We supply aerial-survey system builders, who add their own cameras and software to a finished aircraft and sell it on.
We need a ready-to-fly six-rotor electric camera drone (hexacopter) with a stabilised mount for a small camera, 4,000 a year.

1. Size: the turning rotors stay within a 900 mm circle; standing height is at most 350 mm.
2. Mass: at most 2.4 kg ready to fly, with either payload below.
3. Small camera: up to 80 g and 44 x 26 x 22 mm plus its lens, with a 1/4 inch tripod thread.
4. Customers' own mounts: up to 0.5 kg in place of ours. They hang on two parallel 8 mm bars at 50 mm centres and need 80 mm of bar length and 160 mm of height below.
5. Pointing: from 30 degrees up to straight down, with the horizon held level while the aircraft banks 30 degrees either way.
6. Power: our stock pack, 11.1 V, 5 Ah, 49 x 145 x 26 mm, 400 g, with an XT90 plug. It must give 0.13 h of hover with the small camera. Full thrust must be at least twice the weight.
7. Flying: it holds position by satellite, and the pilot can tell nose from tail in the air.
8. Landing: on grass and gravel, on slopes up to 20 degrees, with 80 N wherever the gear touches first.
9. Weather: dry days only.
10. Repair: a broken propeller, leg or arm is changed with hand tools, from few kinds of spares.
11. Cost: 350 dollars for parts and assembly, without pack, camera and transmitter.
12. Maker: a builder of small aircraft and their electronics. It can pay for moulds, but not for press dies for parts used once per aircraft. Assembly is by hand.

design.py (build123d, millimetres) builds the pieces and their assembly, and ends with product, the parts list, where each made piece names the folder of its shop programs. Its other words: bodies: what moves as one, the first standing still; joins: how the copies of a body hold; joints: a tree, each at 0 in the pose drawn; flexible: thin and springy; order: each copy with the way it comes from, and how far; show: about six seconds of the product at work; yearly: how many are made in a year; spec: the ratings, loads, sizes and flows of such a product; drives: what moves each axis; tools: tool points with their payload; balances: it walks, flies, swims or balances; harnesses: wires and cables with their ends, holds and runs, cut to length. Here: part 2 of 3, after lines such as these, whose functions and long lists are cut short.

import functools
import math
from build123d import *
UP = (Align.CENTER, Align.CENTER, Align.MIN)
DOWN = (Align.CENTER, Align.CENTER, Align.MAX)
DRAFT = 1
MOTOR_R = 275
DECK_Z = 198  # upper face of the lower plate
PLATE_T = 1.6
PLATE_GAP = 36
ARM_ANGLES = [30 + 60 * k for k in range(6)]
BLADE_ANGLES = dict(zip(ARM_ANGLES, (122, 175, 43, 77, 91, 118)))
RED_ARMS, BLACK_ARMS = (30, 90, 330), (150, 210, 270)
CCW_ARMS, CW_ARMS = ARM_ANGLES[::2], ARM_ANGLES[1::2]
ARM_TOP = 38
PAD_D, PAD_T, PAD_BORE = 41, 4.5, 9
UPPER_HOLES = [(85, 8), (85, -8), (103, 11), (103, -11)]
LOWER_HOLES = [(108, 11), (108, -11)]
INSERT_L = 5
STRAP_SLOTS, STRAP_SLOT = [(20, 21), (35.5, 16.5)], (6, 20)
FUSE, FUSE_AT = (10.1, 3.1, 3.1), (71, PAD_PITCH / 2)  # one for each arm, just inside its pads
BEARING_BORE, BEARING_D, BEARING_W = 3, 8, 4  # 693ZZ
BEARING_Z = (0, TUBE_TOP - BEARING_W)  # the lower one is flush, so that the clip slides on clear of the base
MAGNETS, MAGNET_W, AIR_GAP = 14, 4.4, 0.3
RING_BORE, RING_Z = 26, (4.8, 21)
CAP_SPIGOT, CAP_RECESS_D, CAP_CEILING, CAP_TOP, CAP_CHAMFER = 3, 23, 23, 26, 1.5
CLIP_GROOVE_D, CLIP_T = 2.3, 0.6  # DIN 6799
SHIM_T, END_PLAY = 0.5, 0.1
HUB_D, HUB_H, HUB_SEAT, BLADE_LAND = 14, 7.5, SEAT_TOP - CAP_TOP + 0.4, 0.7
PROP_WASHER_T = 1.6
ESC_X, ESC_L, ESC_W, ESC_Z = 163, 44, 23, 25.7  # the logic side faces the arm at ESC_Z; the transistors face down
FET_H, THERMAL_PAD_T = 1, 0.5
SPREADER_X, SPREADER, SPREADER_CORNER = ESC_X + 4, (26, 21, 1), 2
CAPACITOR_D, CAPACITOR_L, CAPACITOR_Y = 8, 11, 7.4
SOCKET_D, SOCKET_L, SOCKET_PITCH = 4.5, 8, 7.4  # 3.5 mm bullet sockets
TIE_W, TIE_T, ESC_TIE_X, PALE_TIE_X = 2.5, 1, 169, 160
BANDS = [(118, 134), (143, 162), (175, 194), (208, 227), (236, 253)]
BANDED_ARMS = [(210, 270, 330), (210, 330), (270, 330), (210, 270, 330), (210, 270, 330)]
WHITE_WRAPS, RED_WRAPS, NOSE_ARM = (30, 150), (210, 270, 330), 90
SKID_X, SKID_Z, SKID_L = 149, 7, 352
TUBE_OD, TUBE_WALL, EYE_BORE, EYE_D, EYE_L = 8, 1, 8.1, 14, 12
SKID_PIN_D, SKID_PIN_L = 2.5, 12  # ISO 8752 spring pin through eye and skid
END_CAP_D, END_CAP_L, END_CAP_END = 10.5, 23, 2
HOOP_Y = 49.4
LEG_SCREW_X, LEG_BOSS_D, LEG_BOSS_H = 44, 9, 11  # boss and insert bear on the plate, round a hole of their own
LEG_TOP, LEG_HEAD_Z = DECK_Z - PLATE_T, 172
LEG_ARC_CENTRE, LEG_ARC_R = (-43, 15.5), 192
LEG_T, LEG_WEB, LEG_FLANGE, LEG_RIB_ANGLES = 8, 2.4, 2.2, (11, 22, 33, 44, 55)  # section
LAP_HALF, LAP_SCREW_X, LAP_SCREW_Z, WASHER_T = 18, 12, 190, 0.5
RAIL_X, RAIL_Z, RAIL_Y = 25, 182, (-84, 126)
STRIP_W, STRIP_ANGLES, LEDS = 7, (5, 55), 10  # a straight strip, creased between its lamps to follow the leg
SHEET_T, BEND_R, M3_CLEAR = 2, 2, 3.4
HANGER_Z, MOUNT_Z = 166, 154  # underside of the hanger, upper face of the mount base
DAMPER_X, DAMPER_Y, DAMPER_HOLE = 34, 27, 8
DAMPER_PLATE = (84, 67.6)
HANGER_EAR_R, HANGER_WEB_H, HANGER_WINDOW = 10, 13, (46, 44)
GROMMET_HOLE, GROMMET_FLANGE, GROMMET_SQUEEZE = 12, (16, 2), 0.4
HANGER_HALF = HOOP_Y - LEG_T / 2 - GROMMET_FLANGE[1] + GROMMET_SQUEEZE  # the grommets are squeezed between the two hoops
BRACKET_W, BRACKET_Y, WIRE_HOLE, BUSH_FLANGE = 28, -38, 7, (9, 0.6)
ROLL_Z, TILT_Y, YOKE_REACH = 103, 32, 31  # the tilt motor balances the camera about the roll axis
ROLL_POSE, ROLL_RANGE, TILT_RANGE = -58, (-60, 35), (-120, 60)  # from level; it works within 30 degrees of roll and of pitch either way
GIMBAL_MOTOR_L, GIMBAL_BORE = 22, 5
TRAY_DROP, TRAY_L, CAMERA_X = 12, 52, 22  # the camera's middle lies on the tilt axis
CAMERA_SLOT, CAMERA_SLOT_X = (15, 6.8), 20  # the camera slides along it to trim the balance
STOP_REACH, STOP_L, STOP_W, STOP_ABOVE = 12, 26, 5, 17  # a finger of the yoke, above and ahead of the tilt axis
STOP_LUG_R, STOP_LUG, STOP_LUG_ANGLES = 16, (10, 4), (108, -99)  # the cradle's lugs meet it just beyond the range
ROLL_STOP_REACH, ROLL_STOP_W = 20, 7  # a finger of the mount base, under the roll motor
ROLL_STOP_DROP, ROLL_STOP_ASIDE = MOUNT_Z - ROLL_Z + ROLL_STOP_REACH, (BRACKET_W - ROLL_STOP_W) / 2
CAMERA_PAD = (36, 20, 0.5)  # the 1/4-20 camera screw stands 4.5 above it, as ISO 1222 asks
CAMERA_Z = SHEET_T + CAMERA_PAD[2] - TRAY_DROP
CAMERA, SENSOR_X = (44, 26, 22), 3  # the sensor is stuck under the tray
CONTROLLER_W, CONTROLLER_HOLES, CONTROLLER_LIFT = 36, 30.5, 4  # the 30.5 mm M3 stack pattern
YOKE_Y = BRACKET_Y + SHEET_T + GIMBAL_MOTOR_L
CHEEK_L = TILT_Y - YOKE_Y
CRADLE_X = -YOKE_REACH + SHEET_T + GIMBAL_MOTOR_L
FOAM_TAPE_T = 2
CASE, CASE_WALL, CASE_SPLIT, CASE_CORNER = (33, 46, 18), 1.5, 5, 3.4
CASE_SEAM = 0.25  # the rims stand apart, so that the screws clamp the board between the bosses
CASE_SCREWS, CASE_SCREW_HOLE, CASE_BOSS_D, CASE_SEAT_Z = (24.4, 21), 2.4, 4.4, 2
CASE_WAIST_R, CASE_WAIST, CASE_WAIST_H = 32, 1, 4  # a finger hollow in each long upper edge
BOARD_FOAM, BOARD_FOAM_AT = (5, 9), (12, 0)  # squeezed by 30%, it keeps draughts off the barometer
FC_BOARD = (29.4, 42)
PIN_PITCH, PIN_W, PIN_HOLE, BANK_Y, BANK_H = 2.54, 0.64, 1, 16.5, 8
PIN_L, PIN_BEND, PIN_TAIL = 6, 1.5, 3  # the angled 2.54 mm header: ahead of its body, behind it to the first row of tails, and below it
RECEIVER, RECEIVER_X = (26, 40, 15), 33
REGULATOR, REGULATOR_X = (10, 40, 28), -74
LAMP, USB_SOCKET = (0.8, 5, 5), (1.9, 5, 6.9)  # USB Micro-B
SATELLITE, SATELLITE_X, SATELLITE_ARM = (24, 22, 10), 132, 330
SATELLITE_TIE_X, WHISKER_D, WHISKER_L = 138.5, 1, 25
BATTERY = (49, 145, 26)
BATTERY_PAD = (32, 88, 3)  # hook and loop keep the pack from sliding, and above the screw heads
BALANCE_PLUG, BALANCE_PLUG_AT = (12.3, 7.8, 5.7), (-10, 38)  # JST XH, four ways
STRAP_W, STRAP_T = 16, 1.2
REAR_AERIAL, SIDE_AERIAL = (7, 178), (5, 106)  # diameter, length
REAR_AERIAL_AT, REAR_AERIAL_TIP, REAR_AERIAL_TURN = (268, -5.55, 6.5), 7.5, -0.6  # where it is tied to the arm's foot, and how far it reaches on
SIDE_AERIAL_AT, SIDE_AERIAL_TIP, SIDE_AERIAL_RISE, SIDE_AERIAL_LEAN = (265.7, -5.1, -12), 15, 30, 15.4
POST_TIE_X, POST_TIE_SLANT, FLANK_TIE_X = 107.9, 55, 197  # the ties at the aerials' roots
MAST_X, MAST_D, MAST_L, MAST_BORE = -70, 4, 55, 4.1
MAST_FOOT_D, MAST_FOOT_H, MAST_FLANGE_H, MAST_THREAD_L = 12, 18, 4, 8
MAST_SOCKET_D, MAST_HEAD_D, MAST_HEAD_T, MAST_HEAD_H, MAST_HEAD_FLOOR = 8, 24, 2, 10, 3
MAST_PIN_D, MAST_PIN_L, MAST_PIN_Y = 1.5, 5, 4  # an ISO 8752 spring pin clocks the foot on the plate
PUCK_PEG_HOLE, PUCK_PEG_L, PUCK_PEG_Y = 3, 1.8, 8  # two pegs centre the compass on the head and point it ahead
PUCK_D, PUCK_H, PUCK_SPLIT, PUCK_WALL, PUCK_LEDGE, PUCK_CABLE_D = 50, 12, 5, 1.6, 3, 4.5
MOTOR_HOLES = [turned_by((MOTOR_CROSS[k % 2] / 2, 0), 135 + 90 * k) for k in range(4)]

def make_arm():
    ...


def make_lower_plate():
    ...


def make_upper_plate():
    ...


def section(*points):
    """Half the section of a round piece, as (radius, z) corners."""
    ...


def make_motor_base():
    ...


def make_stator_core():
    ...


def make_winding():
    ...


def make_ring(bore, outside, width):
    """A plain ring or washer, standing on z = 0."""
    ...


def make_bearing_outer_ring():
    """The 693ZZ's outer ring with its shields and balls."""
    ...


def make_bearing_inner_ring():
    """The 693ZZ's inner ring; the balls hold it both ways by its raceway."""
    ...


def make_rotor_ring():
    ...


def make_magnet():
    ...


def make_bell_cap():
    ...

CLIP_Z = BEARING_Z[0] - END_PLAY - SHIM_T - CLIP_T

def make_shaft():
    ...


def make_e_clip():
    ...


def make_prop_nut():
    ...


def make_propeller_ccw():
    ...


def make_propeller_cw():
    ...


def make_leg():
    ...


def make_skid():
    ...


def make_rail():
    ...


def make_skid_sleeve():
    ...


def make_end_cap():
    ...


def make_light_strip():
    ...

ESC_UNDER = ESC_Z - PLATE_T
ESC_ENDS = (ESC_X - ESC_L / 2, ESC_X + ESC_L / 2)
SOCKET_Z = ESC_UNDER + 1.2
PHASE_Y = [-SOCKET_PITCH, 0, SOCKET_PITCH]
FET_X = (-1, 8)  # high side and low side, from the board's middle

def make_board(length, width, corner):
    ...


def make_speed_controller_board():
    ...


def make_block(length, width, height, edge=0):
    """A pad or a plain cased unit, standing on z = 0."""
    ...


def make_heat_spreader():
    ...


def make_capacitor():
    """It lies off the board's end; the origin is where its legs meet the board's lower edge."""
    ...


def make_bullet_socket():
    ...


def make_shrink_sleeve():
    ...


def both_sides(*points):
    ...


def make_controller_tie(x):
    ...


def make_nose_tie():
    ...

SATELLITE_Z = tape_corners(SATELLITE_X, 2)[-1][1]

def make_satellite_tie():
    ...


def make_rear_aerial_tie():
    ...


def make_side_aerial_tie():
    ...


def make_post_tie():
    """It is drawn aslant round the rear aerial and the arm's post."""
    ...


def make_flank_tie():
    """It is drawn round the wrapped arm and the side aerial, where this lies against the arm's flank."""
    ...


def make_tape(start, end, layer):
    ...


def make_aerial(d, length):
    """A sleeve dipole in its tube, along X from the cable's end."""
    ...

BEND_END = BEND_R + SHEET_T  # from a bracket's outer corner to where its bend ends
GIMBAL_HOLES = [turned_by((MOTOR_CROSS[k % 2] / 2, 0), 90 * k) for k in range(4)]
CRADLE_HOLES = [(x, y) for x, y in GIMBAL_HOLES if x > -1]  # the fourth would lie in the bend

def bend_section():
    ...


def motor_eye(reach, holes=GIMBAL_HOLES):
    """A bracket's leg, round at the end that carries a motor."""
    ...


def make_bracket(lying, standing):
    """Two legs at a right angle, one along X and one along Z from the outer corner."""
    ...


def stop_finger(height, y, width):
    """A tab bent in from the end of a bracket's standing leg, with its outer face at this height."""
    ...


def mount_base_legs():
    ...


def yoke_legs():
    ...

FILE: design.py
def cradle_legs():
    with BuildSketch() as tray:
        with Locations((BEND_END, 0)):
            Rectangle(TRAY_L - BEND_END, BRACKET_W, align=(Align.MIN, Align.CENTER))
        fillet(tray.vertices().group_by(Axis.X)[-1], 5)
        with Locations((CAMERA_SLOT_X - CRADLE_X, 0)):
            SlotOverall(*CAMERA_SLOT, mode=Mode.SUBTRACT)
    with BuildSketch() as cheek:
        add(motor_eye(TRAY_DROP, CRADLE_HOLES))
        with Locations(*[Pos(TRAY_DROP, 0) * Rot(0, 0, a) * Pos(STOP_LUG_R, 0) for a in STOP_LUG_ANGLES]):
            SlotOverall(*STOP_LUG)
    return tray.sketch, cheek.sketch


def make_mount_base():
    with BuildPart() as base:
        add(make_bracket(*mount_base_legs()))
        add(stop_finger(ROLL_STOP_DROP, ROLL_STOP_ASIDE, ROLL_STOP_W))
    return base.part


def make_yoke():
    with BuildPart() as yoke:
        add(make_bracket(*yoke_legs()))
        add(stop_finger(CHEEK_L + STOP_REACH, -STOP_ABOVE, STOP_W))
    return yoke.part


def make_cradle():
    return make_bracket(*cradle_legs())


def hanger_legs():
    """The hanger's floor, and one of its two walls with the height along Y."""
    width, rail = 2 * (RAIL_X + HANGER_EAR_R), RAIL_Z - HANGER_Z
    with BuildSketch() as floor:
        RectangleRounded(*DAMPER_PLATE, 6)
        Rectangle(width, 2 * (HANGER_HALF - BEND_END))
        RectangleRounded(*HANGER_WINDOW, 6, mode=Mode.SUBTRACT)
        with GridLocations(2 * DAMPER_X, 2 * DAMPER_Y, 2, 2):
            Circle(DAMPER_HOLE / 2, mode=Mode.SUBTRACT)
    with BuildSketch() as wall:
        with Locations((0, BEND_END)):
            Rectangle(width, HANGER_WEB_H - BEND_END, align=(Align.CENTER, Align.MIN))
        with Locations((RAIL_X, BEND_END), (-RAIL_X, BEND_END)):
            Rectangle(2 * HANGER_EAR_R, rail - BEND_END, align=(Align.CENTER, Align.MIN))
        with Locations((RAIL_X, rail), (-RAIL_X, rail)):
            Circle(HANGER_EAR_R)
            Circle(GROMMET_HOLE / 2, mode=Mode.SUBTRACT)
        fillet(wall.vertices().filter_by(lambda v: abs(v.Y - HANGER_WEB_H) < 0.01), 2)
    return floor.sketch, wall.sketch


def make_hanger():
    floor, wall = hanger_legs()
    with BuildPart() as hanger:
        extrude(floor, SHEET_T)
        extrude(Pos(0, -HANGER_HALF) * (Plane.YZ * bend_section()), RAIL_X + HANGER_EAR_R, both=True)
        extrude(Plane.XZ.offset(HANGER_HALF - SHEET_T) * wall, SHEET_T)
        mirror(about=Plane.XZ)
    return hanger.part


def make_damper():
    """The ball stands between z = 0 and the hanger; a button passes through each plate."""
    gap, neck = HANGER_Z - MOUNT_Z, DAMPER_HOLE / 2
    with BuildPart() as damper:
        with BuildSketch(Plane.XZ):
            with BuildLine():
                Polyline((5.5, 0), (neck, 0), (neck, -SHEET_T), (6, -SHEET_T), (6, -3.2), (5, -4), (2.5, -4), (2.5, 1.2))
                Polyline((5.5, gap), (neck, gap), (neck, gap + SHEET_T), (6, gap + SHEET_T), (6, gap + 3.2), (5, gap + 4), (2.5, gap + 4), (2.5, gap - 1.2))
                ThreePointArc((5.5, 0), (8.3, gap / 2), (5.5, gap))
                ThreePointArc((2.5, 1.2), (6.6, gap / 2), (2.5, gap - 1.2))
            make_face()
        revolve(axis=Axis.Z)
    return damper.part


def make_grommet():
    with BuildPart() as grommet:
        with Locations(*[(0, 0, side * (SHEET_T + GROMMET_FLANGE[1]) / 2) for side in (1, -1)]):
            Cylinder(GROMMET_FLANGE[0] / 2, GROMMET_FLANGE[1])
        fillet(grommet.edges().filter_by(GeomType.CIRCLE), 0.8)
        Cylinder(GROMMET_HOLE / 2, SHEET_T)
        Hole(TUBE_OD / 2)
    return grommet.part


def make_wire_bush():
    with BuildPart() as bush:
        Cylinder(BUSH_FLANGE[0] / 2, BUSH_FLANGE[1], align=UP)
        Cylinder(WIRE_HOLE / 2 - 0.15, SHEET_T - 0.2, align=DOWN)
        Hole(GIMBAL_BORE / 2 + 0.25)
        fillet(bush.edges().group_by(Axis.Z)[-1], 0.5)
    return bush.part


def make_gimbal_stator():
    with BuildPart() as stator:
        revolve(section((3.6, 0), (13.2, 0), (14, 0.8), (14, 5), (5, 5), (5, 7), (11, 7), (11, 15), (5, 15), (5, 18), (3.6, 18)), Axis.Z)
        with Locations(*GIMBAL_HOLES):
            Cylinder(1.5, 4, align=UP, mode=Mode.SUBTRACT)
    return stator.part


def make_gimbal_rotor():
    top, bore = GIMBAL_MOTOR_L, GIMBAL_BORE / 2
    with BuildPart() as rotor:
        revolve(section((bore, 0.5), (3.55, 0.5), (3.55, 18), (11.3, 18), (11.3, 5.5), (14, 5.5), (14, top - 1), (13, top), (bore, top)), Axis.Z)
        with Locations(*[(x, y, top) for x, y in GIMBAL_HOLES]):
            Cylinder(1.5, 4, align=DOWN, mode=Mode.SUBTRACT)
    return rotor.part


CONTROLLER_TOP = CONTROLLER_LIFT + PLATE_T
MOTOR_SOCKETS_X, FEED_SOCKETS = (-9.5, 0, 9.5), [(6, 13), (-6, 13)]


def make_gimbal_controller():
    with BuildPart() as unit:
        with Locations((0, 0, CONTROLLER_LIFT)):
            add(make_board(CONTROLLER_W, CONTROLLER_W, 2.5))
        with Locations((0, 0, CONTROLLER_TOP)):
            Box(7, 7, 1.2, align=UP)
            with GridLocations(22, 0, 2, 1):
                Box(7.5, 12, 2.4, align=UP)
            with Locations(*[(x, 3 - CONTROLLER_W / 2) for x in MOTOR_SOCKETS_X]):
                Box(8.2, 6, 4.4, align=UP)
            with Locations(*FEED_SOCKETS):
                Box(8, 5.4, 6, align=UP)
            with Locations(*[(x, -CONTROLLER_W / 2, 2.2) for x in MOTOR_SOCKETS_X]):
                Box(7.6, 6.2, 3.5, mode=Mode.SUBTRACT)
            with Locations(*[(x, y, 1.4) for x, y in FEED_SOCKETS]):
                Box(6, 4.6, 6, align=UP, mode=Mode.SUBTRACT)
        with GridLocations(CONTROLLER_HOLES, CONTROLLER_HOLES, 2, 2):
            Cylinder(2.5, CONTROLLER_LIFT, align=UP)
            Cylinder(1.5, CONTROLLER_LIFT, align=UP, mode=Mode.SUBTRACT)
    return unit.part


def make_gimbal_sensor():
    with BuildPart() as sensor:
        add(make_board(11, 16, 1))
        with Locations((0, 4.5, PLATE_T)):
            Box(4, 4, 1, align=UP)
    return sensor.part


def make_camera_pad():
    with BuildPart() as pad:
        with BuildSketch():
            Rectangle(*CAMERA_PAD[:2])
            SlotOverall(*CAMERA_SLOT, mode=Mode.SUBTRACT)
        extrude(amount=CAMERA_PAD[2])
    return pad.part


def make_camera():
    with BuildPart() as camera:
        add(make_block(*CAMERA, 2.5))
        with Locations(Pos(7, CAMERA[1] / 2, CAMERA[2] / 2) * Rot(-90, 0, 0)):
            Cylinder(7.5, 5, align=UP)
            with Locations((0, 0, 5)):
                Cone(4, 6, 1.5, align=DOWN, mode=Mode.SUBTRACT)
        with Locations((-10, 0, CAMERA[2])):
            Cylinder(4, 0.8, align=UP)
        Cylinder(6.35 / 2, 6, align=UP, mode=Mode.SUBTRACT)  # 1/4-20 tripod thread
    return camera.part


# ---------------------------------------------------------------- flight controller, radio and battery

BANK_W = 8 * PIN_PITCH
BOARD_TOP = CASE_SPLIT + PLATE_T
COVER_H = CASE[2] - CASE_SPLIT - CASE_SEAM
PIN_COLUMNS = [(k - 3.5) * PIN_PITCH for k in range(8)]
TAIL_ROWS = [BANK_Y - PIN_BEND - PIN_PITCH * k for k in (3, 2, 1)]  # signal, plus and minus, from the highest pin downward
FRONT_BANK = ["M4", "M3", "M2", "TILT", "SPARE", "M1", "M6", "M5"]  # from left to right
REAR_BANK = ["MONITOR", "AUX2", "AUX1", "MODE", "YAW", "THROTTLE", "PITCH", "ROLL"]
ANTENNA_NETS = ["+5V_GPS", "TX", "RX", "SCL", "SDA", "GND"]  # the six-pin JST GH port of the Dronecode standard
STATUS_NETS = ["LAMP", "USB_DM", "USB_DP", "GND"]


def case_half(depth):
    """A tray, open at z = 0 and closed at z = depth."""
    with BuildPart() as half:
        with BuildSketch():
            RectangleRounded(*CASE[:2], CASE_CORNER)
        extrude(amount=depth, taper=DRAFT)
        fillet(half.edges().group_by(Axis.Z)[-1], 0.5)
        with BuildSketch():
            RectangleRounded(CASE[0] - 2 * CASE_WALL, CASE[1] - 2 * CASE_WALL, CASE_CORNER - CASE_WALL)
        extrude(amount=depth - CASE_WALL, taper=DRAFT, mode=Mode.SUBTRACT)
        fillet(half.edges(Select.LAST).group_by(Axis.Z)[-1], 0.6)
    return half.part


def base_window():
    """The notch for the status lead's socket, under the board"""
    with BuildPart() as window:
        with BuildSketch(Plane.YZ):
            with Locations((0, CASE_SPLIT)):
                Trapezoid(8.4, 3.2, 87, rotation=180, align=(Align.CENTER, Align.MIN))
        extrude(amount=-CASE[0] / 2)
    return window.part


@functools.cache
def make_case_base():
    with BuildPart() as base:
        with Locations(Pos(0, 0, CASE_SPLIT) * Rot(180, 0, 0)):
            add(case_half(CASE_SPLIT))
        add(base_window(), mode=Mode.SUBTRACT)
        with GridLocations(*CASE_SCREWS, 2, 2):
            Cone(3.3, 3.2, CASE_SEAT_Z + 1.3, align=UP)
            Cone(CASE_BOSS_D / 2 + 0.1, CASE_BOSS_D / 2, CASE_SPLIT, align=UP)
            Cylinder(2.25, CASE_SEAT_Z, align=UP, mode=Mode.SUBTRACT)
            Cylinder(CASE_SCREW_HOLE / 2, CASE_SPLIT, align=UP, mode=Mode.SUBTRACT)
    return base.part


def cover_windows():
    """The notches for both pin banks and for the antenna's socket."""
    with BuildPart() as windows:
        with BuildSketch(Plane.XZ):
            Trapezoid(BANK_W + 1, PLATE_T + BANK_H + 0.4, 88.5, align=(Align.CENTER, Align.MIN))
        extrude(amount=CASE[1], both=True)
        with BuildSketch(Plane.YZ):
            Trapezoid(12.4, PLATE_T + 4.8, 87, align=(Align.CENTER, Align.MIN))
        extrude(amount=-CASE[0])
    return windows.part


@functools.cache
def make_case_cover():
    on_board = PLATE_T - CASE_SEAM
    with BuildPart() as cover:
        add(case_half(COVER_H))
        add(cover_windows(), mode=Mode.SUBTRACT)
        with BuildSketch(Plane.XY.offset(on_board)):  # four bosses, joined to the walls
            with GridLocations(*CASE_SCREWS, 2, 2):
                Circle(CASE_BOSS_D / 2)
            with GridLocations(CASE_SCREWS[0] + CASE_BOSS_D, CASE_SCREWS[1], 2, 2):
                Rectangle(1.6, 3)
        extrude(amount=COVER_H - CASE_WALL - on_board, taper=-0.6)
        with Locations((0, 0, on_board)), GridLocations(*CASE_SCREWS, 2, 2):
            Cone(0.9, 0.8, 9, align=UP, mode=Mode.SUBTRACT)
        with Locations((0, 0, COVER_H)), GridLocations(CASE[0] + 2 * CASE_WAIST_R, 0, 2, 1):
            Cone(CASE_WAIST_R, CASE_WAIST_R + CASE_WAIST + 0.2, CASE_WAIST_H, align=DOWN, mode=Mode.SUBTRACT)
    return cover.part


def make_flight_board():
    with BuildPart() as board:
        add(make_board(*FC_BOARD, 2))
        with GridLocations(*CASE_SCREWS, 2, 2):
            Hole(CASE_SCREW_HOLE / 2)
        with Locations(*[(x, side * y) for x in PIN_COLUMNS for y in TAIL_ROWS for side in (1, -1)]):
            Hole(PIN_HOLE / 2)
    return board.part


def pin_field():
    """Eight columns of three pins, across Y."""
    with BuildSketch() as pins:
        with GridLocations(PIN_PITCH, PIN_PITCH, 8, 3):
            Rectangle(PIN_W, PIN_W)
    return pins.sketch


def make_pin_bank():
    with BuildPart() as bank:
        Box(BANK_W, PIN_PITCH, BANK_H, align=(Align.CENTER, Align.MAX, Align.MIN))
        for k, row in enumerate(TAIL_ROWS):
            back, top = BANK_Y - row + PIN_W / 2, (BANK_H + PIN_W) / 2 + (1 - k) * PIN_PITCH
            with Locations(*[(x, -back, top) for x in PIN_COLUMNS]):
                Box(PIN_W, back + PIN_L, PIN_W, align=(Align.CENTER, Align.MIN, Align.MAX))
                Box(PIN_W, PIN_W, top + PIN_TAIL, align=(Align.CENTER, Align.MIN, Align.MAX))
    return bank.part


RECEIVER_PINS_Z = 6


def make_receiver():
    with BuildPart() as receiver:
        add(make_block(*RECEIVER, 1.2))
        with Locations((0, 3 - RECEIVER[1] / 2, RECEIVER_PINS_Z)):
            Box(BANK_W + 0.8, 6, BANK_H + 0.4, mode=Mode.SUBTRACT)
        extrude(Plane.XZ.offset(RECEIVER[1] / 2) * Pos(0, RECEIVER_PINS_Z) * pin_field(), 6, dir=(0, 1, 0))
        with Locations((RECEIVER[0] / 2, -10, 10)):
            Box(6.2, 6.2, 3.6, mode=Mode.SUBTRACT)
    return receiver.part


def make_second_receiver():
    with BuildPart() as receiver:
        add(make_block(*SATELLITE, 1))
        with Locations(Pos(SATELLITE[0] / 2 - 2, 0, SATELLITE[2] / 2) * Rot(90, 0, 0)):  # a whisker aerial on each side
            Cylinder(WHISKER_D / 2, SATELLITE[1] + 2 * WHISKER_L)
    return receiver.part


def make_regulator():
    """The flight controller's status lamp looks out sideways between the plates, and its set-up socket ahead."""
    with BuildPart() as regulator:
        add(make_block(*REGULATOR, 2))
        with Locations((-REGULATOR[0] / 2, 4, REGULATOR[2] / 2)):
            Box(*LAMP, align=(Align.MAX, Align.CENTER, Align.CENTER))
        with Locations((0, REGULATOR[1] / 2, REGULATOR[2] / 2)):
            Box(*USB_SOCKET, align=(Align.CENTER, Align.MAX, Align.CENTER), mode=Mode.SUBTRACT)
    return regulator.part


def make_balance_plug():
    with BuildPart() as plug:
        add(make_block(*BALANCE_PLUG, 0.4))
        with Locations((0, -BALANCE_PLUG[1] / 2, BALANCE_PLUG[2] / 2)), GridLocations(2.5, 0, 4, 1):
            Box(1, 10, 1, mode=Mode.SUBTRACT)
    return plug.part


def make_strap():
    inside, top = STRAP_SLOTS[1][0] - STRAP_SLOT[0] / 2, BATTERY_PAD[2] + BATTERY[2]
    loop = both_sides((inside, -PLATE_T), (inside, 0), (BATTERY[0] / 2 + 0.1, top - 2.4), (BATTERY[0] / 2 - 2, top))
    with BuildPart() as strap:
        with BuildSketch(Plane.XZ):
            add(loop)
            offset(amount=STRAP_T)
            with Locations((0, top + STRAP_T)):
                Rectangle(36, 2 * STRAP_T)  # the hook-and-loop lap
            add(loop, mode=Mode.SUBTRACT)
        extrude(amount=STRAP_W / 2, both=True)
    return strap.part


# ---------------------------------------------------------------- satellite antenna


@functools.cache
def make_mast_foot():
    foot, socket, bore = MAST_FOOT_D / 2, MAST_SOCKET_D / 2, MAST_BORE / 2
    with BuildPart() as part:
        revolve(section((1.5, 0), (foot, 0), (foot, MAST_FLANGE_H), (socket, MAST_FLANGE_H + foot - socket), (socket, MAST_FOOT_H - 0.5),
                        (socket - 0.5, MAST_FOOT_H),
                        (bore, MAST_FOOT_H), (bore, MAST_THREAD_L), (1.5, MAST_THREAD_L - 0.2)), Axis.Z)
        with Locations((0, MAST_PIN_Y)):
            Cylinder(MAST_PIN_D / 2, MAST_FLANGE_H, align=UP, mode=Mode.SUBTRACT)
    return part.part


@functools.cache
def make_mast_head():
    """It is fitted with its disc, at z = 0, uppermost."""
    disc, socket, bore, peg = MAST_HEAD_D / 2, MAST_SOCKET_D / 2, MAST_BORE / 2, PUCK_PEG_HOLE / 2
    with BuildPart() as part:
        revolve(section((peg, 0), (disc, 0), (disc, MAST_HEAD_T), (socket, MAST_HEAD_T + 1), (socket, MAST_HEAD_H - 0.5), (socket - 0.5, MAST_HEAD_H),
                        (bore, MAST_HEAD_H), (bore, MAST_HEAD_FLOOR), (peg, MAST_HEAD_FLOOR - 0.2)), Axis.Z)
        with Locations((0, -PUCK_PEG_Y)):
            Hole(peg)
    return part.part


def make_mast():
    with BuildPart() as mast:
        Cylinder(MAST_D / 2, MAST_L, align=UP)
    return mast.part


PUCK_INSIDE = PUCK_D / 2 - PUCK_WALL


def puck_cable_notch():
    with BuildPart() as notch:
        with BuildSketch(Plane.XZ):
            with Locations((0, PUCK_SPLIT)):
                Trapezoid(PUCK_CABLE_D + 0.6, 2.6, 85, align=(Align.CENTER, Align.MIN))
        extrude(amount=PUCK_D)
    return notch.part


@functools.cache
def make_antenna_dish():
    rim, lip = PUCK_D / 2, PUCK_INSIDE - 0.1
    with BuildPart() as dish:
        revolve(section((0, 0), (rim - 5, 0), (rim - 1.5, 1.6), (rim - 0.03, 3.8), (rim, PUCK_SPLIT), (lip, PUCK_SPLIT), (lip - 0.2, PUCK_SPLIT + 1),
                        (lip - 1.1, PUCK_SPLIT + 1),
                        (lip - 1.2, PUCK_LEDGE), (rim - 4.5, PUCK_LEDGE), (rim - 5.5, PUCK_WALL), (0, PUCK_WALL)), Axis.Z)
        add(puck_cable_notch(), mode=Mode.SUBTRACT)
        with Locations((0, 0), (0, PUCK_PEG_Y)):
            Cone(PUCK_PEG_HOLE / 2 - 0.15, PUCK_PEG_HOLE / 2 - 0.05, PUCK_PEG_L, align=DOWN)
    return dish.part


def puck_shell(wall):
    """The solid under the dome's outside, less a wall."""
    with BuildPart() as shell:
        with BuildSketch(Plane.XZ) as half:
            Polygon((0, PUCK_SPLIT), (PUCK_D / 2 - wall, PUCK_SPLIT), (PUCK_D / 2 - wall - 0.3, PUCK_H - wall), (0, PUCK_H - wall), align=None)
            fillet(half.vertices().group_by(Axis.Y)[-1].sort_by(Axis.X)[-1], 6 - wall)
        revolve(axis=Axis.Z)
    return shell.part


@functools.cache
def make_antenna_dome():
    with BuildPart() as dome:
        add(puck_shell(0))
        add(puck_shell(PUCK_WALL), mode=Mode.SUBTRACT)
        add(puck_cable_notch(), mode=Mode.SUBTRACT)
    return dome.part


PUCK_LEAD = (0, -PUCK_D / 2 - 4, PUCK_SPLIT + 1.3)


def make_satellite_module():
    with BuildPart() as module:
        with Locations((0, 0, PUCK_LEDGE)):
            Cylinder(PUCK_INSIDE - 1.6, 1.2, align=UP)
            Box(25, 25, 5.2, align=UP)  # ceramic patch
            with Locations((0, -18)):
                Box(PUCK_CABLE_D, 4, 4, align=UP)
        with Locations(PUCK_LEAD):
            Box(PUCK_CABLE_D, 12, 2.5, align=(Align.CENTER, Align.MIN, Align.CENTER))  # strain relief
    return module.part


# ---------------------------------------------------------------- fasteners


def make_screw(d, length, head_d, head_h, key, button=False):
    with BuildPart() as screw:
        crown = [(head_d / 2, 0.15 * head_h), (0.455 * head_d, 0.4 * head_h), (0.23 * head_d, head_h)] if button else [(head_d / 2, 0.9 * head_h),
            (0.455 * head_d, head_h)]
        revolve(section((0, -length), (0.38 * d, -length), (d / 2, 0.12 * d - length), (d / 2, 0), (head_d / 2, 0), *crown, (0, head_h)), Axis.Z)
        with BuildSketch(Plane.XY.offset(head_h)):
            RegularPolygon(key / 2, 6, major_radius=False)
        extrude(amount=-0.55 * head_h, mode=Mode.SUBTRACT)
    return screw.part


def make_tapping_screw():
    with BuildPart() as screw:
        revolve(section((0, -9.5), (0.2, -9.5), (1.1, -7.7), (1.1, 0), (2.1, 0), (2.1, 1), (1.4, 1.8), (0, 1.8)), Axis.Z)
        with Locations(Pos(0, 0, 1.8), Pos(0, 0, 1.8) * Rot(0, 0, 90)):
            Box(2.2, 0.5, 0.9, align=DOWN, mode=Mode.SUBTRACT)
    return screw.part


def make_spring_pin(d, length):
    with BuildPart() as pin:
        Cylinder(d / 2, length)
        chamfer(pin.edges().filter_by(GeomType.CIRCLE), d / 10)
        Hole(0.3 * d)
        Box(0.3, d, length, align=(Align.CENTER, Align.MAX, Align.CENTER), mode=Mode.SUBTRACT)
    return pin.part


def make_lock_nut():
    with BuildPart() as nut:
        with BuildSketch():
            RegularPolygon(2.75, 6, major_radius=False)
        extrude(amount=2.4)
        Cone(2.7, 2.3, 4, align=UP)
        Hole(1.5)
    return nut.part


def make_insert(d, length):
    with BuildPart() as insert:
        Cylinder((d + 1) / 2, length, align=DOWN)
        Hole(d / 2)
    return insert.part


# ---------------------------------------------------------------- places

TOP_Z = DECK_Z + PLATE_GAP + PLATE_T
CASE_Z = DECK_Z + FOAM_TAPE_T
PUCK_Z = TOP_Z + MAST_THREAD_L + MAST_L + MAST_HEAD_FLOOR
BATTERY_Z = TOP_Z + BATTERY_PAD[2]
FLIP = Rot(180, 0, 0)
FORWARD, BACKWARD = Rot(-90, 0, 0), Rot(90, 0, 0)  # they turn a piece's Z to +Y and to -Y
SIDES = (1, -1)
ARMS = {a: Pos(0, 0, DECK_Z) * Rot(0, 0, a) for a in ARM_ANGLES}
MOTORS = {a: ARMS[a] * Pos(MOTOR_R, 0, ARM_TOP) for a in ARM_ANGLES}
ROTORS = {a: MOTORS[a] * Rot(0, 0, BLADE_ANGLES[a] - a) for a in ARM_ANGLES}
LEGS = [Pos(0, y) * Rot(0, 0, a) * BACKWARD for y in (HOOP_Y, -HOOP_Y) for a in (0, 180)]
STRIPS = [Pos(0, -HOOP_Y - LEG_T / 2) * BACKWARD * Pos(s * LEG_ARC_CENTRE[0], LEG_ARC_CENTRE[1]) * Rot(0, 0, a)
          for s, a in ((1, STRIP_ANGLES[0]), (-1, 180 - STRIP_ANGLES[1]))]
GEAR_SCREWS = [Pos(s * LEG_SCREW_X, y) for y in (HOOP_Y, -HOOP_Y) for s in SIDES]
LAP_SCREWS = [Rot(0, 0, a) * Pos(s * LAP_SCREW_X, HOOP_Y, LAP_SCREW_Z) for a in (0, 180) for s in SIDES]
YOKE = Pos(0, 0, ROLL_Z) * Rot(0, ROLL_POSE, 0)
REAR_AERIAL_PLACE = ARMS[270] * Pos(REAR_AERIAL_AT) * Rot(0, 0, REAR_AERIAL_TURN) * Pos(REAR_AERIAL_TIP - REAR_AERIAL[1], 0)
SIDE_AERIAL_PLACE = ARMS[210] * Pos(SIDE_AERIAL_AT) * Rot(SIDE_AERIAL_LEAN, SIDE_AERIAL_RISE, 0) * Pos(SIDE_AERIAL_TIP - SIDE_AERIAL[1], 0)
SATELLITE_PLACE = ARMS[SATELLITE_ARM] * Pos(SATELLITE_X, 0, SATELLITE_Z)


def frame(origin, x_dir, z_dir):
    return Plane(origin, x_dir, z_dir).location


ROLL_STATOR = frame((0, BRACKET_Y + SHEET_T, ROLL_Z), (0, 0, 1), (0, 1, 0))
ROLL_ROTOR = YOKE * frame((0, BRACKET_Y + SHEET_T, 0), (1, 0, 0), (0, 1, 0))
TILT_STATOR = YOKE * frame((SHEET_T - YOKE_REACH, TILT_Y, 0), (0, 1, 0), (1, 0, 0))
TILT_ROTOR = YOKE * frame((SHEET_T - YOKE_REACH, TILT_Y, 0), (0, 0, 1), (1, 0, 0))
GIMBAL_FACES = [face for stator, rotor in ((ROLL_STATOR, ROLL_ROTOR), (TILT_STATOR, TILT_ROTOR)) for face in (stator * FLIP, rotor * Pos(0, 0, GIMBAL_MOTOR_L))]
GIMBAL_SCREWS = [at * Pos(x, y, SHEET_T) for at, holes in zip(GIMBAL_FACES, [GIMBAL_HOLES] * 3 + [CRADLE_HOLES]) for x, y in holes]

if __name__ == "__main__":
    arm, leg, end_cap, skid_sleeve = make_arm(), make_leg(), make_end_cap(), make_skid_sleeve()
    frame_insert, gear_insert, frame_screw = make_insert(2.5, INSERT_L), make_insert(3, 6), make_screw(2.5, 6, 4.5, 2.5, 2)
    button = {length: make_screw(3, length, 5.7, 1.65, 2, True) for length in (5, 8, 14)}
    washer, skid_pin = make_ring(3.2, 7, WASHER_T), make_spring_pin(SKID_PIN_D, SKID_PIN_L)
    core, winding, magnet, e_clip = make_stator_core(), make_winding(), make_magnet(), make_e_clip()
    outer_ring, inner_ring = make_bearing_outer_ring(), make_bearing_inner_ring()
    shim, prop_washer = make_ring(BEARING_BORE + 0.1, 4.6, SHIM_T), make_ring(6.4, 12, PROP_WASHER_T)
    transistor, thermal_pad, spreader = make_block(6, 5, FET_H), make_block(18, SPREADER[1], THERMAL_PAD_T), make_heat_spreader()
    arm_fuse = make_block(*FUSE)
    esc_board, capacitor, bullet_socket, sleeve = make_speed_controller_board(), make_capacitor(), make_bullet_socket(), make_shrink_sleeve()
    esc_tie, pale_tie = make_controller_tie(ESC_TIE_X), make_controller_tie(PALE_TIE_X)
    bands, wrap, wire_bush = [make_tape(*band, 2) for band in BANDS], make_tape(BANDS[0][0], BANDS[-1][1], 1), make_wire_bush()
    skid, rail, strip, lock_nut, grommet, damper = make_skid(), make_rail(), make_light_strip(), make_lock_nut(), make_grommet(), make_damper()
    gimbal_stator, gimbal_rotor, pin_bank, tapping_screw, strap = make_gimbal_stator(), make_gimbal_rotor(), make_pin_bank(), make_tapping_screw(), make_strap()
    arms, motors, rotors = ARMS.values(), MOTORS.values(), ROTORS.values()
    assembly = Compound(children=[
        Pos(0, 0, DECK_Z - PLATE_T) * make_lower_plate(),  # Lower plate-1
        Pos(0, 0, TOP_Z - PLATE_T) * make_upper_plate(),  # Upper plate-1
        *[at * Pos(*FUSE_AT) * arm_fuse for at in arms],  # Arm fuse
        *[ARMS[a] * arm for a in RED_ARMS],  # Red arm
        *[ARMS[a] * arm for a in BLACK_ARMS],  # Black arm
        *[at * Pos(x, y, PLATE_GAP) * frame_insert for at in arms for x, y in UPPER_HOLES],  # Upper insert
        *[at * Pos(x, y) * FLIP * frame_insert for at in arms for x, y in LOWER_HOLES],  # Lower insert
        *[at * Pos(x, y, PLATE_GAP + PLATE_T) * frame_screw for at in arms for x, y in UPPER_HOLES],  # Upper screw
        *[at * Pos(x, y, -PLATE_T) * FLIP * frame_screw for at in arms for x, y in LOWER_HOLES],  # Lower screw
        *[at * make_motor_base() for at in motors],  # Motor base
        *[at * Pos(x, y, -PAD_T) * FLIP * button[8] for at in motors for x, y in MOTOR_HOLES],  # Motor screw
        *[at * core for at in motors],  # Stator core
        *[at * winding for at in motors],  # Stator winding
        *[at * Pos(0, 0, z) * outer_ring for at in motors for z in BEARING_Z],  # Bearing outer ring
        *[at * Pos(0, 0, z) * inner_ring for at in rotors for z in BEARING_Z],  # Bearing inner ring
        *[at * make_shaft() for at in rotors],  # Motor shaft

        *[at * Pos(0, 0, CLIP_Z + CLIP_T) * shim for at in rotors],  # Shaft washer
        *[at * Pos(0, 0, CLIP_Z) * e_clip for at in rotors],  # Shaft clip
        *[at * make_bell_cap() for at in rotors],  # Bell cap
        *[at * Pos(0, 0, RING_Z[0]) * make_rotor_ring() for at in rotors],  # Rotor ring
        *[at * Rot(0, 0, 360 * k / MAGNETS) * magnet for at in rotors for k in range(MAGNETS)],  # Magnet
        *[ROTORS[a] * Pos(0, 0, CAP_TOP) * make_propeller_ccw() for a in CCW_ARMS],  # Propeller CCW
        *[ROTORS[a] * Pos(0, 0, CAP_TOP) * make_propeller_cw() for a in CW_ARMS],  # Propeller CW
        *[at * Pos(0, 0, CAP_TOP + HUB_H) * prop_washer for at in rotors],  # Propeller washer
        *[at * Pos(0, 0, CAP_TOP + HUB_H + PROP_WASHER_T) * make_prop_nut() for at in rotors],  # Propeller nut
        *[at * Pos(ESC_X, 0, ESC_UNDER) * esc_board for at in arms],  # Speed controller board
        *[at * Pos(ESC_X + FET_X[0], y, ESC_UNDER - FET_H) * transistor for at in arms for y in PHASE_Y],  # High side transistor
        *[at * Pos(ESC_X + FET_X[1], y, ESC_UNDER - FET_H) * transistor for at in arms for y in PHASE_Y],  # Low side transistor
        *[at * Pos(SPREADER_X, 0, ESC_UNDER - FET_H - THERMAL_PAD_T) * thermal_pad for at in arms],  # Thermal pad
        *[at * Pos(SPREADER_X, 0, ESC_UNDER - FET_H - THERMAL_PAD_T - SPREADER[2]) * spreader for at in arms],  # Heat spreader
        *[at * Pos(ESC_ENDS[0], -CAPACITOR_Y, ESC_UNDER) * capacitor for at in arms],  # Capacitor
        *[at * Pos(ESC_ENDS[1], y, ESC_UNDER) * bullet_socket for at in arms for y in PHASE_Y],  # Bullet socket
        *[at * sleeve for at in arms],  # Shrink sleeve
        *[ARMS[a] * Pos(ESC_TIE_X, 0) * esc_tie for a in RED_WRAPS],  # Controller tie
        *[ARMS[a] * Pos(PALE_TIE_X, 0) * pale_tie for a in WHITE_WRAPS],  # Pale controller tie
        ARMS[NOSE_ARM] * Pos(ESC_TIE_X, 0) * make_nose_tie(),  # Nose arm tie-1
        *[ARMS[a] * bands[0] for a in BANDED_ARMS[0]],  # Root tape
        *[ARMS[a] * bands[1] for a in BANDED_ARMS[1]],  # Inner tape
        *[ARMS[a] * bands[2] for a in BANDED_ARMS[2]],  # Middle tape
        *[ARMS[a] * bands[3] for a in BANDED_ARMS[3]],  # Outer tape
        *[ARMS[a] * bands[4] for a in BANDED_ARMS[4]],  # Tip tape
        *[ARMS[a] * wrap for a in WHITE_WRAPS],  # White wrap
        *[ARMS[a] * wrap for a in RED_WRAPS],  # Red wrap
        Pos(0, 0, DECK_Z) * make_block(28, 32, FOAM_TAPE_T),  # Flight controller pad-1
        Pos(0, 0, CASE_Z) * make_case_base(),  # Case base-1
        Pos(0, 0, CASE_Z + CASE_SPLIT) * make_flight_board(),  # Flight board-1
        *[Rot(0, 0, a) * Pos(0, BANK_Y, CASE_Z + BOARD_TOP) * pin_bank for a in (0, 180)],  # Pin bank
        Pos(*BOARD_FOAM_AT, CASE_Z + BOARD_TOP) * make_block(*BOARD_FOAM, CASE[2] - CASE_WALL - BOARD_TOP),  # Board foam-1
        Pos(0, 0, CASE_Z + CASE_SPLIT + CASE_SEAM) * make_case_cover(),  # Case cover-1
        *[at * Pos(0, 0, CASE_Z + CASE_SEAT_Z) * FLIP * tapping_screw for at in GridLocations(*CASE_SCREWS, 2, 2)],  # Case screw
        Pos(RECEIVER_X, 0, DECK_Z) * make_block(22, 32, FOAM_TAPE_T),  # Receiver pad-1
        Pos(RECEIVER_X, 0, CASE_Z) * make_receiver(),  # Receiver-1
        Pos(REGULATOR_X, 0, DECK_Z) * make_block(8, 32, FOAM_TAPE_T),  # Regulator pad-1
        Pos(REGULATOR_X, 0, CASE_Z) * make_regulator(),  # Regulator-1
        SATELLITE_PLACE * make_second_receiver(),  # Second receiver-1
        ARMS[SATELLITE_ARM] * Pos(SATELLITE_TIE_X, 0) * make_satellite_tie(),  # Receiver tie-1
        REAR_AERIAL_PLACE * make_aerial(*REAR_AERIAL),  # Rear aerial-1
        ARMS[270] * Pos(REAR_AERIAL_AT[0], 0) * make_rear_aerial_tie(),  # Rear aerial tie-1
        ARMS[270] * Pos(POST_TIE_X, 0, REAR_AERIAL_AT[2]) * Rot(0, POST_TIE_SLANT, 0) * make_post_tie(),  # Rear aerial root tie-1
        SIDE_AERIAL_PLACE * make_aerial(*SIDE_AERIAL),  # Side aerial-1
        ARMS[210] * Pos(SIDE_AERIAL_AT[0], 0) * make_side_aerial_tie(),  # Side aerial tie-1
        ARMS[210] * Pos(FLANK_TIE_X, 0) * make_flank_tie(),  # Side aerial root tie-1
        Pos(0, 0, TOP_Z) * make_block(*BATTERY_PAD),  # Battery pad-1
        Pos(0, 0, BATTERY_Z) * make_block(*BATTERY, 4),  # Battery-1
        Pos(*BALANCE_PLUG_AT, BATTERY_Z + BATTERY[2]) * make_balance_plug(),  # Balance plug-1
        *[Pos(0, s * STRAP_SLOTS[1][1], TOP_Z) * strap for s in SIDES],  # Battery strap
        Pos(MAST_X, 0, TOP_Z) * make_mast_foot(),  # Mast foot-1
        Pos(MAST_X, MAST_PIN_Y, TOP_Z - PLATE_T + MAST_PIN_L / 2) * make_spring_pin(MAST_PIN_D, MAST_PIN_L),  # Mast pin-1
        Pos(MAST_X, 0, TOP_Z - PLATE_T) * FLIP * button[8],  # Mast screw-1
        Pos(MAST_X, 0, TOP_Z + MAST_THREAD_L) * make_mast(),  # Mast-1
        Pos(MAST_X, 0, PUCK_Z) * FLIP * make_mast_head(),  # Mast head-1
        Pos(MAST_X, 0, PUCK_Z) * make_antenna_dish(),  # Antenna dish-1
        Pos(MAST_X, 0, PUCK_Z) * make_satellite_module(),  # Satellite module-1
        Pos(MAST_X, 0, PUCK_Z) * make_antenna_dome(),  # Antenna dome-1
        *[at * leg for at in LEGS],  # Leg
        *[at * Pos(0, 0, LEG_TOP) * gear_insert for at in GEAR_SCREWS],  # Gear insert
        *[at * Pos(0, 0, DECK_Z) * washer for at in GEAR_SCREWS],  # Gear washer
        *[at * Pos(0, 0, DECK_Z + WASHER_T) * button[8] for at in GEAR_SCREWS],  # Gear screw
        *[at * way * Pos(0, 0, LEG_T / 2) * washer for way in (BACKWARD, FORWARD) for at in LAP_SCREWS],  # Hoop washer
        *[at * BACKWARD * Pos(0, 0, LEG_T / 2 + WASHER_T) * button[14] for at in LAP_SCREWS],  # Hoop screw
        *[at * FORWARD * Pos(0, 0, LEG_T / 2 + WASHER_T) * lock_nut for at in LAP_SCREWS],  # Hoop nut
        *[Pos(s * SKID_X, -SKID_L / 2, SKID_Z) * FORWARD * skid for s in SIDES],  # Skid
        *[Pos(s * SKID_X, y, SKID_Z) * Rot(0, 90, 0) * skid_pin for y in (HOOP_Y, -HOOP_Y) for s in SIDES],  # Skid pin
        *[Pos(s * SKID_X, HOOP_Y + EYE_L / 2, SKID_Z) * FORWARD * skid_sleeve for s in SIDES],  # Black skid sleeve
        *[Pos(s * SKID_X, -HOOP_Y - EYE_L / 2, SKID_Z) * BACKWARD * skid_sleeve for s in SIDES],  # Red skid sleeve
        *[Pos(s * SKID_X, 0, SKID_Z) * way * Pos(0, 0, SKID_L / 2 + END_CAP_END - END_CAP_L) * end_cap for way in (FORWARD, BACKWARD) for s in SIDES],  # Skid cap
        *[Pos(s * RAIL_X, RAIL_Y[0], RAIL_Z) * FORWARD * rail for s in SIDES],  # Rail
        *[Pos(s * RAIL_X, y, LEG_HEAD_Z) * FLIP * tapping_screw for y in (HOOP_Y, -HOOP_Y) for s in SIDES],  # Rail screw
        *[Pos(s * RAIL_X, y, RAIL_Z) * way * Pos(0, 0, END_CAP_END - END_CAP_L) * end_cap for y, way in zip(RAIL_Y[::-1], (FORWARD, BACKWARD)) for s in SIDES],  # Rail cap
        *[at * strip for at in STRIPS],  # Light strip
        Pos(0, 0, HANGER_Z) * make_hanger(),  # Hanger-1
        *[Pos(s * RAIL_X, e * (HANGER_HALF - SHEET_T / 2), RAIL_Z) * FORWARD * grommet for e in SIDES for s in SIDES],  # Grommet
        *[at * Pos(0, 0, MOUNT_Z) * damper for at in GridLocations(2 * DAMPER_X, 2 * DAMPER_Y, 2, 2)],  # Damper
        frame((0, BRACKET_Y, MOUNT_Z), (0, 1, 0), (0, 0, -1)) * make_mount_base(),  # Mount base-1
        Pos(0, 0, MOUNT_Z) * make_gimbal_controller(),  # Gimbal controller-1
        *[at * Pos(0, 0, MOUNT_Z - SHEET_T) * FLIP * button[5] for at in GridLocations(CONTROLLER_HOLES, CONTROLLER_HOLES, 2, 2)],  # Controller screw
        ROLL_STATOR * gimbal_stator,  # Roll motor stator-1
        ROLL_ROTOR * gimbal_rotor,  # Roll motor rotor-1
        YOKE * frame((-YOKE_REACH, YOKE_Y, 0), (1, 0, 0), (0, 1, 0)) * make_yoke(),  # Yoke-1
        TILT_STATOR * gimbal_stator,  # Tilt motor stator-1
        TILT_ROTOR * gimbal_rotor,  # Tilt motor rotor-1
        *[at * button[5] for at in GIMBAL_SCREWS],  # Gimbal screw
        *[at * Pos(0, 0, SHEET_T) * wire_bush for at in GIMBAL_FACES],  # Wire bush
        YOKE * Pos(CRADLE_X, TILT_Y, -TRAY_DROP) * make_cradle(),  # Cradle-1
        YOKE * Pos(SENSOR_X, TILT_Y, -TRAY_DROP) * Rot(0, 180, 0) * make_gimbal_sensor(),  # Gimbal sensor-1
        YOKE * Pos(CAMERA_SLOT_X, TILT_Y, SHEET_T - TRAY_DROP) * make_camera_pad(),  # Camera pad-1
        YOKE * Pos(CAMERA_X, TILT_Y, CAMERA_Z) * make_camera(),  # Camera-1
        YOKE * Pos(CAMERA_X, TILT_Y, -TRAY_DROP) * FLIP * make_screw(6.35, 7, 11, 3.3, 4, True),  # Camera screw-1
    ])


# ---------------------------------------------------------------- names and wiring

BAND_NAMES = ["Root tape", "Inner tape", "Middle tape", "Outer tape", "Tip tape"]
WRAPS = {a: f"{name}-{k}" for name, angles in (("White wrap", WHITE_WRAPS), ("Red wrap", RED_WRAPS)) for k, a in enumerate(angles, 1)}


def copies(name, count, first=1):
    return [f"{name}-{first + k}" for k in range(count)]


def number(a):
    return ARM_ANGLES.index(a) + 1


def on(name, a):
    """The copy of a piece on the arm at angle a."""
    return f"{name}-{number(a)}"


def all_on(name, a, count):
    return copies(name, count, (number(a) - 1) * count + 1)


def arm_copy(a):
    return f"Red arm-{RED_ARMS.index(a) + 1}" if a in RED_ARMS else f"Black arm-{BLACK_ARMS.index(a) + 1}"


def propeller_on(a):
    return f"Propeller {'CCW' if a in CCW_ARMS else 'CW'}-{(number(a) + 1) // 2}"


def point(place, *xyz):
    return [round(v, 3) for v in (place * Pos(*xyz)).position]


def way(place, *xyz):
    return [round(v, 6) for v in ((place * Pos(*xyz)).position - place.position).normalized()]


def end(copy, by, place, at, out, row, **more):
    return {"on": copy, "by": by, "at": point(place, *at), "out": way(place, *out), "row": way(place, *row), **more}


def plate_pads(ref, out, **more):
    return {"board": "Lower plate-1", "ref": ref, "out": list(out), **more}


def taped(copy, place, at, along):
    return {"by": "tape", "on": copy, "at": point(place, *at), "along": way(place, *along)}


def tied(copy, place, at, along):
    return {"tie": copy, "at": point(place, *at), "along": way(place, *along)}


def led(place, *points):
    return [point(place, *p) for p in points]


def lead(name, after, start, finish, via, wires, holds=None, **run):
    """One run between two ends; wires are (net, pin, pin, size and colour, amps)."""
    return {"name": name, "after": after, "ends": {"a": start, "b": finish}, "holds": holds or {}, "runs": [{"via": ["a", *via, "b"], **run}],
            "wires": [[net, f"a.{first}", f"b.{second}", size, amps] for net, first, second, size, amps in wires]}


def pair(size, amps, plus="VBAT"):
    return [(plus, 1, 1, f"{size} red", amps), ("GND", 2, 2, f"{size} black", amps)]


def servo_wires(signal, amps, supply="+5V", size="AWG26"):
    return [(signal, 1, 1, f"{size} orange", 0.01), (supply, 2, 2, f"{size} red", amps), ("GND", 3, 3, f"{size} brown", amps)]


def bank_plug(net):
    copy, side, bank = ("Pin bank-1", 1, FRONT_BANK) if net in FRONT_BANK else ("Pin bank-2", -1, REAR_BANK)
    at = (PIN_COLUMNS[bank.index(net)], side * (BANK_Y + 6), CASE_Z + BOARD_TOP + BANK_H / 2)
    return end(copy, "Dupont 3", HERE, at, (0, side, 0), (0, 0, -1), keyed=f"label {net}")


HERE = Pos()
SIGNAL_WAYS = {  # from the arm's post to the front bank
    30: [115, [45, 50, 216], [10, 54, 212]], 90: [78], 150: [102, [-45, 50, 216], [-13, 53, 212]], 210: [110, [-50, -28, 225], "tape", 60, [-16, 46, 216]],
    270: [125, [4, -50, 225], "tape", 55, [14, 44, 217]], 330: [95, [55, -30, 224], "tape", 80, [18, 53, 213]]}
SIGNAL_TAPES = {a: {"tape": taped(copy, HERE, (x, 8, CASE_Z + height + 1.2), (0, 1, 0))}
                for a, copy, x, height in ((210, "Case cover-1", -11, CASE[2]), (270, "Case cover-1", 11, CASE[2]),
                                           (330, "Receiver-1", RECEIVER_X + 6, RECEIVER[2]))}


def arm_leads(a):
    arm, board, n = ARMS[a], on("Speed controller board", a), number(a)
    inward = way(arm, -1, 0, 0)
    sockets = {str(k + 1): point(arm, ESC_ENDS[1] + SOCKET_L + 0.2, y, SOCKET_Z) for k, y in enumerate(PHASE_Y)}
    phases = "ABC" if a in CCW_ARMS else "ACB"  # two leads are crossed on the motors that turn clockwise
    return [
        lead(f"Motor lead {n}", f"@speed controller {a}", end(on("Stator winding", a), "lead", MOTORS[a], (-16, 0, 2.1), (-1, 0, 0), (0, 1, 0), pitch=2),
             end(all_on("Bullet socket", a, 3)[1], "bullet", arm, (ESC_ENDS[1] + SOCKET_L + 0.2, 0, SOCKET_Z), (1, 0, 0), (0, 1, 0), pins=sockets),
             led(arm, (251, 2, 40.1), (240, 8, 40.1), (231, 8, 34.5), (223, 6, 28.9), (214, 1, 26.5)),
             [(f"PHASE_{phase}", k, "ABC".index(phase) + 1, "AWG20 silicone black", 9) for k, phase in enumerate(phases, 1)], dressed=True),
        lead(f"Controller supply {n}", f"@arm {a}", {"board": board, "ref": "J1", "out": inward, "after": on("Heat spreader", a)},
             plate_pads(f"J{n}", way(arm, 1, 0, 0)),
             led(arm, (129, 4.5, 23.5), (116, 3, 23.5), (104, 3, 14), (94, 1.5, 4.5)), pair("AWG16 silicone", 12), dressed=True, cover="braid"),
        lead(f"Throttle lead {n}", "Regulator-1", {"board": board, "ref": "J2", "out": inward, "after": on("Heat spreader", a)}, bank_plug(f"M{n}"),
             [37, "post", *SIGNAL_WAYS[a]],
             [(f"PULSE>M{n}", 1, 1, "AWG26 orange", 0.01), ("GND", 2, 3, "AWG26 brown", 0.01)],
             {"post": taped(arm_copy(a), arm, (106, -5.8, 23), (-1, 0, 0)), **SIGNAL_TAPES.get(a, {})}, cover="bonded")]


def receiver_lead(k, net):
    socket = end("Receiver-1", "Dupont 3", RECEIVER_PLACE, (PIN_COLUMNS[k], -RECEIVER[1] / 2, RECEIVER_PINS_Z), (0, -1, 0), (0, 0, -1),
                 keyed=f"label {net}")
    return lead(f"Receiver lead {k + 1}", "Receiver-1", socket, bank_plug(net), [30 + 10 * k, [RECEIVER_X / 2, -45 - 3 * k, CASE_Z + 8]],
                servo_wires(net, 0.1), cover="bonded")


def aerial_lead(name, place, x, via, holds):
    port = end("Receiver-1", "U.FL", RECEIVER_PLACE, (x, 2, RECEIVER[2]), (0, 0, 1), (1, 0, 0), exit=[0, -1, 0], keyed="either port serves")
    holds = {**holds, "plug": taped("Receiver-1", RECEIVER_PLACE, (x, -16, RECEIVER[2] + 0.8), (0, 1, 0))}
    return {**lead(f"{name} lead", f"{name} tie-1", end(f"{name}-1", "lead", place, (0, 0, 0), (-1, 0, 0), (0, 1, 0)), port, [*via, "plug", 16], [], holds),
            "cables": [{"kind": "coax", "d": 1.13, "from": "a", "to": "b"}]}


def light_lead(k, side):
    top = Pos(0, -HOOP_Y - LEG_T / 2) * BACKWARD * Pos(side * LEG_ARC_CENTRE[0], LEG_ARC_CENTRE[1]) * Rot(0, 0, 90 - side * (90 - STRIP_ANGLES[1]))
    return lead(f"Light lead {k}", "Gear screw-1", end(f"Light strip-{k}", "lead", top, (LEG_ARC_R, 0, 0.6), (0, side, 0.2), (1, 0, 0), pitch=2),
                plate_pads(f"J{9 + k}", (0, 0, 1)),
                [30, "t", 55, *led(HERE, (side * 27, -56, 191), (side * 20, -56, 197), (side * 20, -63, 206))],
                pair("AWG26 silicone", 0.17, f"VBAT_J{9 + k}"),
                {"t": taped(f"Leg-{2 + k}", HERE, (side * LEG_SCREW_X, -HOOP_Y - LEG_BOSS_D / 2 - 1.4, 189), (-side, 0, 0))})


def gimbal_socket(by, k):
    return end("Gimbal controller-1", by, CONTROLLER_PLACE, (MOTOR_SOCKETS_X[k], -CONTROLLER_W / 2, 2.2), (0, -1, 0), (1, 0, 0), keyed="lead length")


def feed_socket(k, keyed):
    return end("Gimbal controller-1", "JST PH 2", CONTROLLER_PLACE, (*FEED_SOCKETS[k], 6), (0, 0, 1), (1, 0, 0), keyed=keyed, after="@hanger")


RECEIVER_PLACE, REGULATOR_PLACE, CONTROLLER_PLACE = Pos(RECEIVER_X, 0, CASE_Z), Pos(REGULATOR_X, -REGULATOR[1] / 2, CASE_Z), Pos(0, 0, MOUNT_Z + CONTROLLER_TOP)
BATTERY_PLUG = Pos(110, 20, 240) * Rot(-45, 0, 0)
FINE = "AWG30 silicone"

# Rails
#   VBAT  11.1 V from the 3S pack through the XT90 pair to the lower plate's copper: 31 A in a hover, 74 A for a minute, 92 A for seconds.
#         The plug is the main switch. Each arm's supply has a 20 A fuse on the lower plate, and is still listed as VBAT beyond it.
#         There is no stop button: the motors are cut by radio, and a low pack makes the craft land.
#         The thin branches from pads J8 to J11 have a fuse each on the lower plate. The charger watches each cell through the balance lead.
#         Wires are listed with the current that they carry without end.
#   +5V   regulator, 3 A at most: flight board 0.1 A, receiver 0.1 A, satellite module 0.08 A. Each speed controller makes its own.
#         It leaves for the antenna through a 0.5 A resettable fuse on the flight board.
#   +3V3  on the flight board (processor and sensors) and in the receiver (second receiver).
# Consumers
#   Rotor motors 1 to 6   speed controller n, 15 A peak   Motor lead n; Controller supply n from pads Jn; Throttle lead n from output Mn
#   Roll and tilt motors  gimbal controller, 0.5 A each   Roll motor lead, Gimbal loom; Gimbal supply from pads J9; Tilt command from output TILT
#   Camera's inertial sensor  gimbal controller's I2C port   Gimbal loom, through both hollow shafts
#   Satellite module      flight board J3                 Antenna cable
#   Receiver              flight board's rear bank        Receiver leads 1 to 6 (AUX1 tilts the camera); aerial leads; Second receiver lead
#   Battery monitor       flight board's input MONITOR    Regulator output; Regulator supply from pads J8
#   Status lamp and USB   flight board J4                 Status lead; the lamp on the regulator shows armed, fix, failsafe and a low pack
#   Light strips          pads J10 and J11                Light leads
HARNESSES = [
    *[harness for a in ARM_ANGLES for harness in arm_leads(a)],
    *[receiver_lead(k, net) for k, net in enumerate(REAR_BANK[:1:-1])],
    *[light_lead(k, side) for k, side in enumerate(SIDES, 1)],
    lead("Main lead", "Lower plate-1", plate_pads("J7", (1, 0, 0)), {"by": "XT90", "at": point(BATTERY_PLUG), "out": way(BATTERY_PLUG, 0, 0, -1),
        "row": way(BATTERY_PLUG, 0, -1, 0), "mates": "Battery lead.b"},
         [16, "dab", 46], pair("AWG10 silicone", 33), {"dab": {**taped("Lower plate-1", HERE, (80, 0, DECK_Z + 5.4), (1, 0, 0.2)), "by": "glue"}},
         cover="braid"),
    lead("Battery lead", "Battery strap-1", end("Battery-1", "lead", HERE, (14, BATTERY[1] / 2, BATTERY_Z + 14), (0, 1, 0), (0, 0, -1), pitch=6),
         {"by": "XT90", "at": point(BATTERY_PLUG), "out": way(BATTERY_PLUG, 0, 0, 1), "row": way(BATTERY_PLUG, 0, -1, 0), "mates": "Main lead.b"},
         [140, *led(HERE, (35, 93, 250), (75, 70, 250))], pair("AWG10 silicone", 33)),
    lead("Balance lead", "Battery strap-1", end("Battery-1", "lead", HERE, (BALANCE_PLUG_AT[0], BATTERY[1] / 2, BATTERY_Z + 14), (0, 1, 0), (1, 0, 0), pitch=1.8),
         end("Balance plug-1", "lead", Pos(*BALANCE_PLUG_AT, BATTERY_Z + BATTERY[2]), (0, BALANCE_PLUG[1] / 2, BALANCE_PLUG[2] / 2), (0, 1, 0), (1, 0, 0),
             pitch=2.5), [40, *led(HERE, (BALANCE_PLUG_AT[0], 80, BATTERY_Z + 21), (BALANCE_PLUG_AT[0], 73, BATTERY_Z + BATTERY[2] + 2)), "top", 23],
         [(net, k, k, f"AWG24 silicone {colour}", 0.3) for k, (net, colour) in enumerate((("GND", "black"), ("CELL1", "blue"), ("CELL2", "white"),
             ("VBAT", "red")), 1)],
         {"top": taped("Battery-1", HERE, (BALANCE_PLUG_AT[0], 64, BATTERY_Z + BATTERY[2] + 2), (0, -1, 0))}),
    lead("Regulator supply", "Regulator-1", end("Regulator-1", "lead", REGULATOR_PLACE, (0, 0, 10), (0, -1, 0), (1, 0, 0), pitch=2),
         plate_pads("J8", (0, 0, 1)), [28], pair("AWG22 silicone", 0.5, "VBAT_J8")),
    lead("Regulator output", "Regulator-1", end("Regulator-1", "lead", REGULATOR_PLACE, (0, 0, 17), (0, -1, 0), (0, 0, -1), pitch=1.6), bank_plug("MONITOR"),
         [95, *led(HERE, (-60, -40, 215), (-22, -52, 208))], servo_wires("MONITOR", 0.3, size="AWG22"), cover="bonded"),
    lead("Status lead", "Regulator-1", end("Regulator-1", "lead", REGULATOR_PLACE, (0, 0, 23), (0, -1, 0), (1, 0, 0), pitch=1), {"board": "Flight board-1", "ref": "J4"},
         [95, *led(HERE, (-66, -34, 222), (-54, -20, 206), (-40, -2, 203))],
         [(net, k, k, f"AWG28 {colour}", 0.02) for k, (net, colour) in enumerate(zip(STATUS_NETS, ("orange", "white", "green", "brown")), 1)], cover="twisted"),
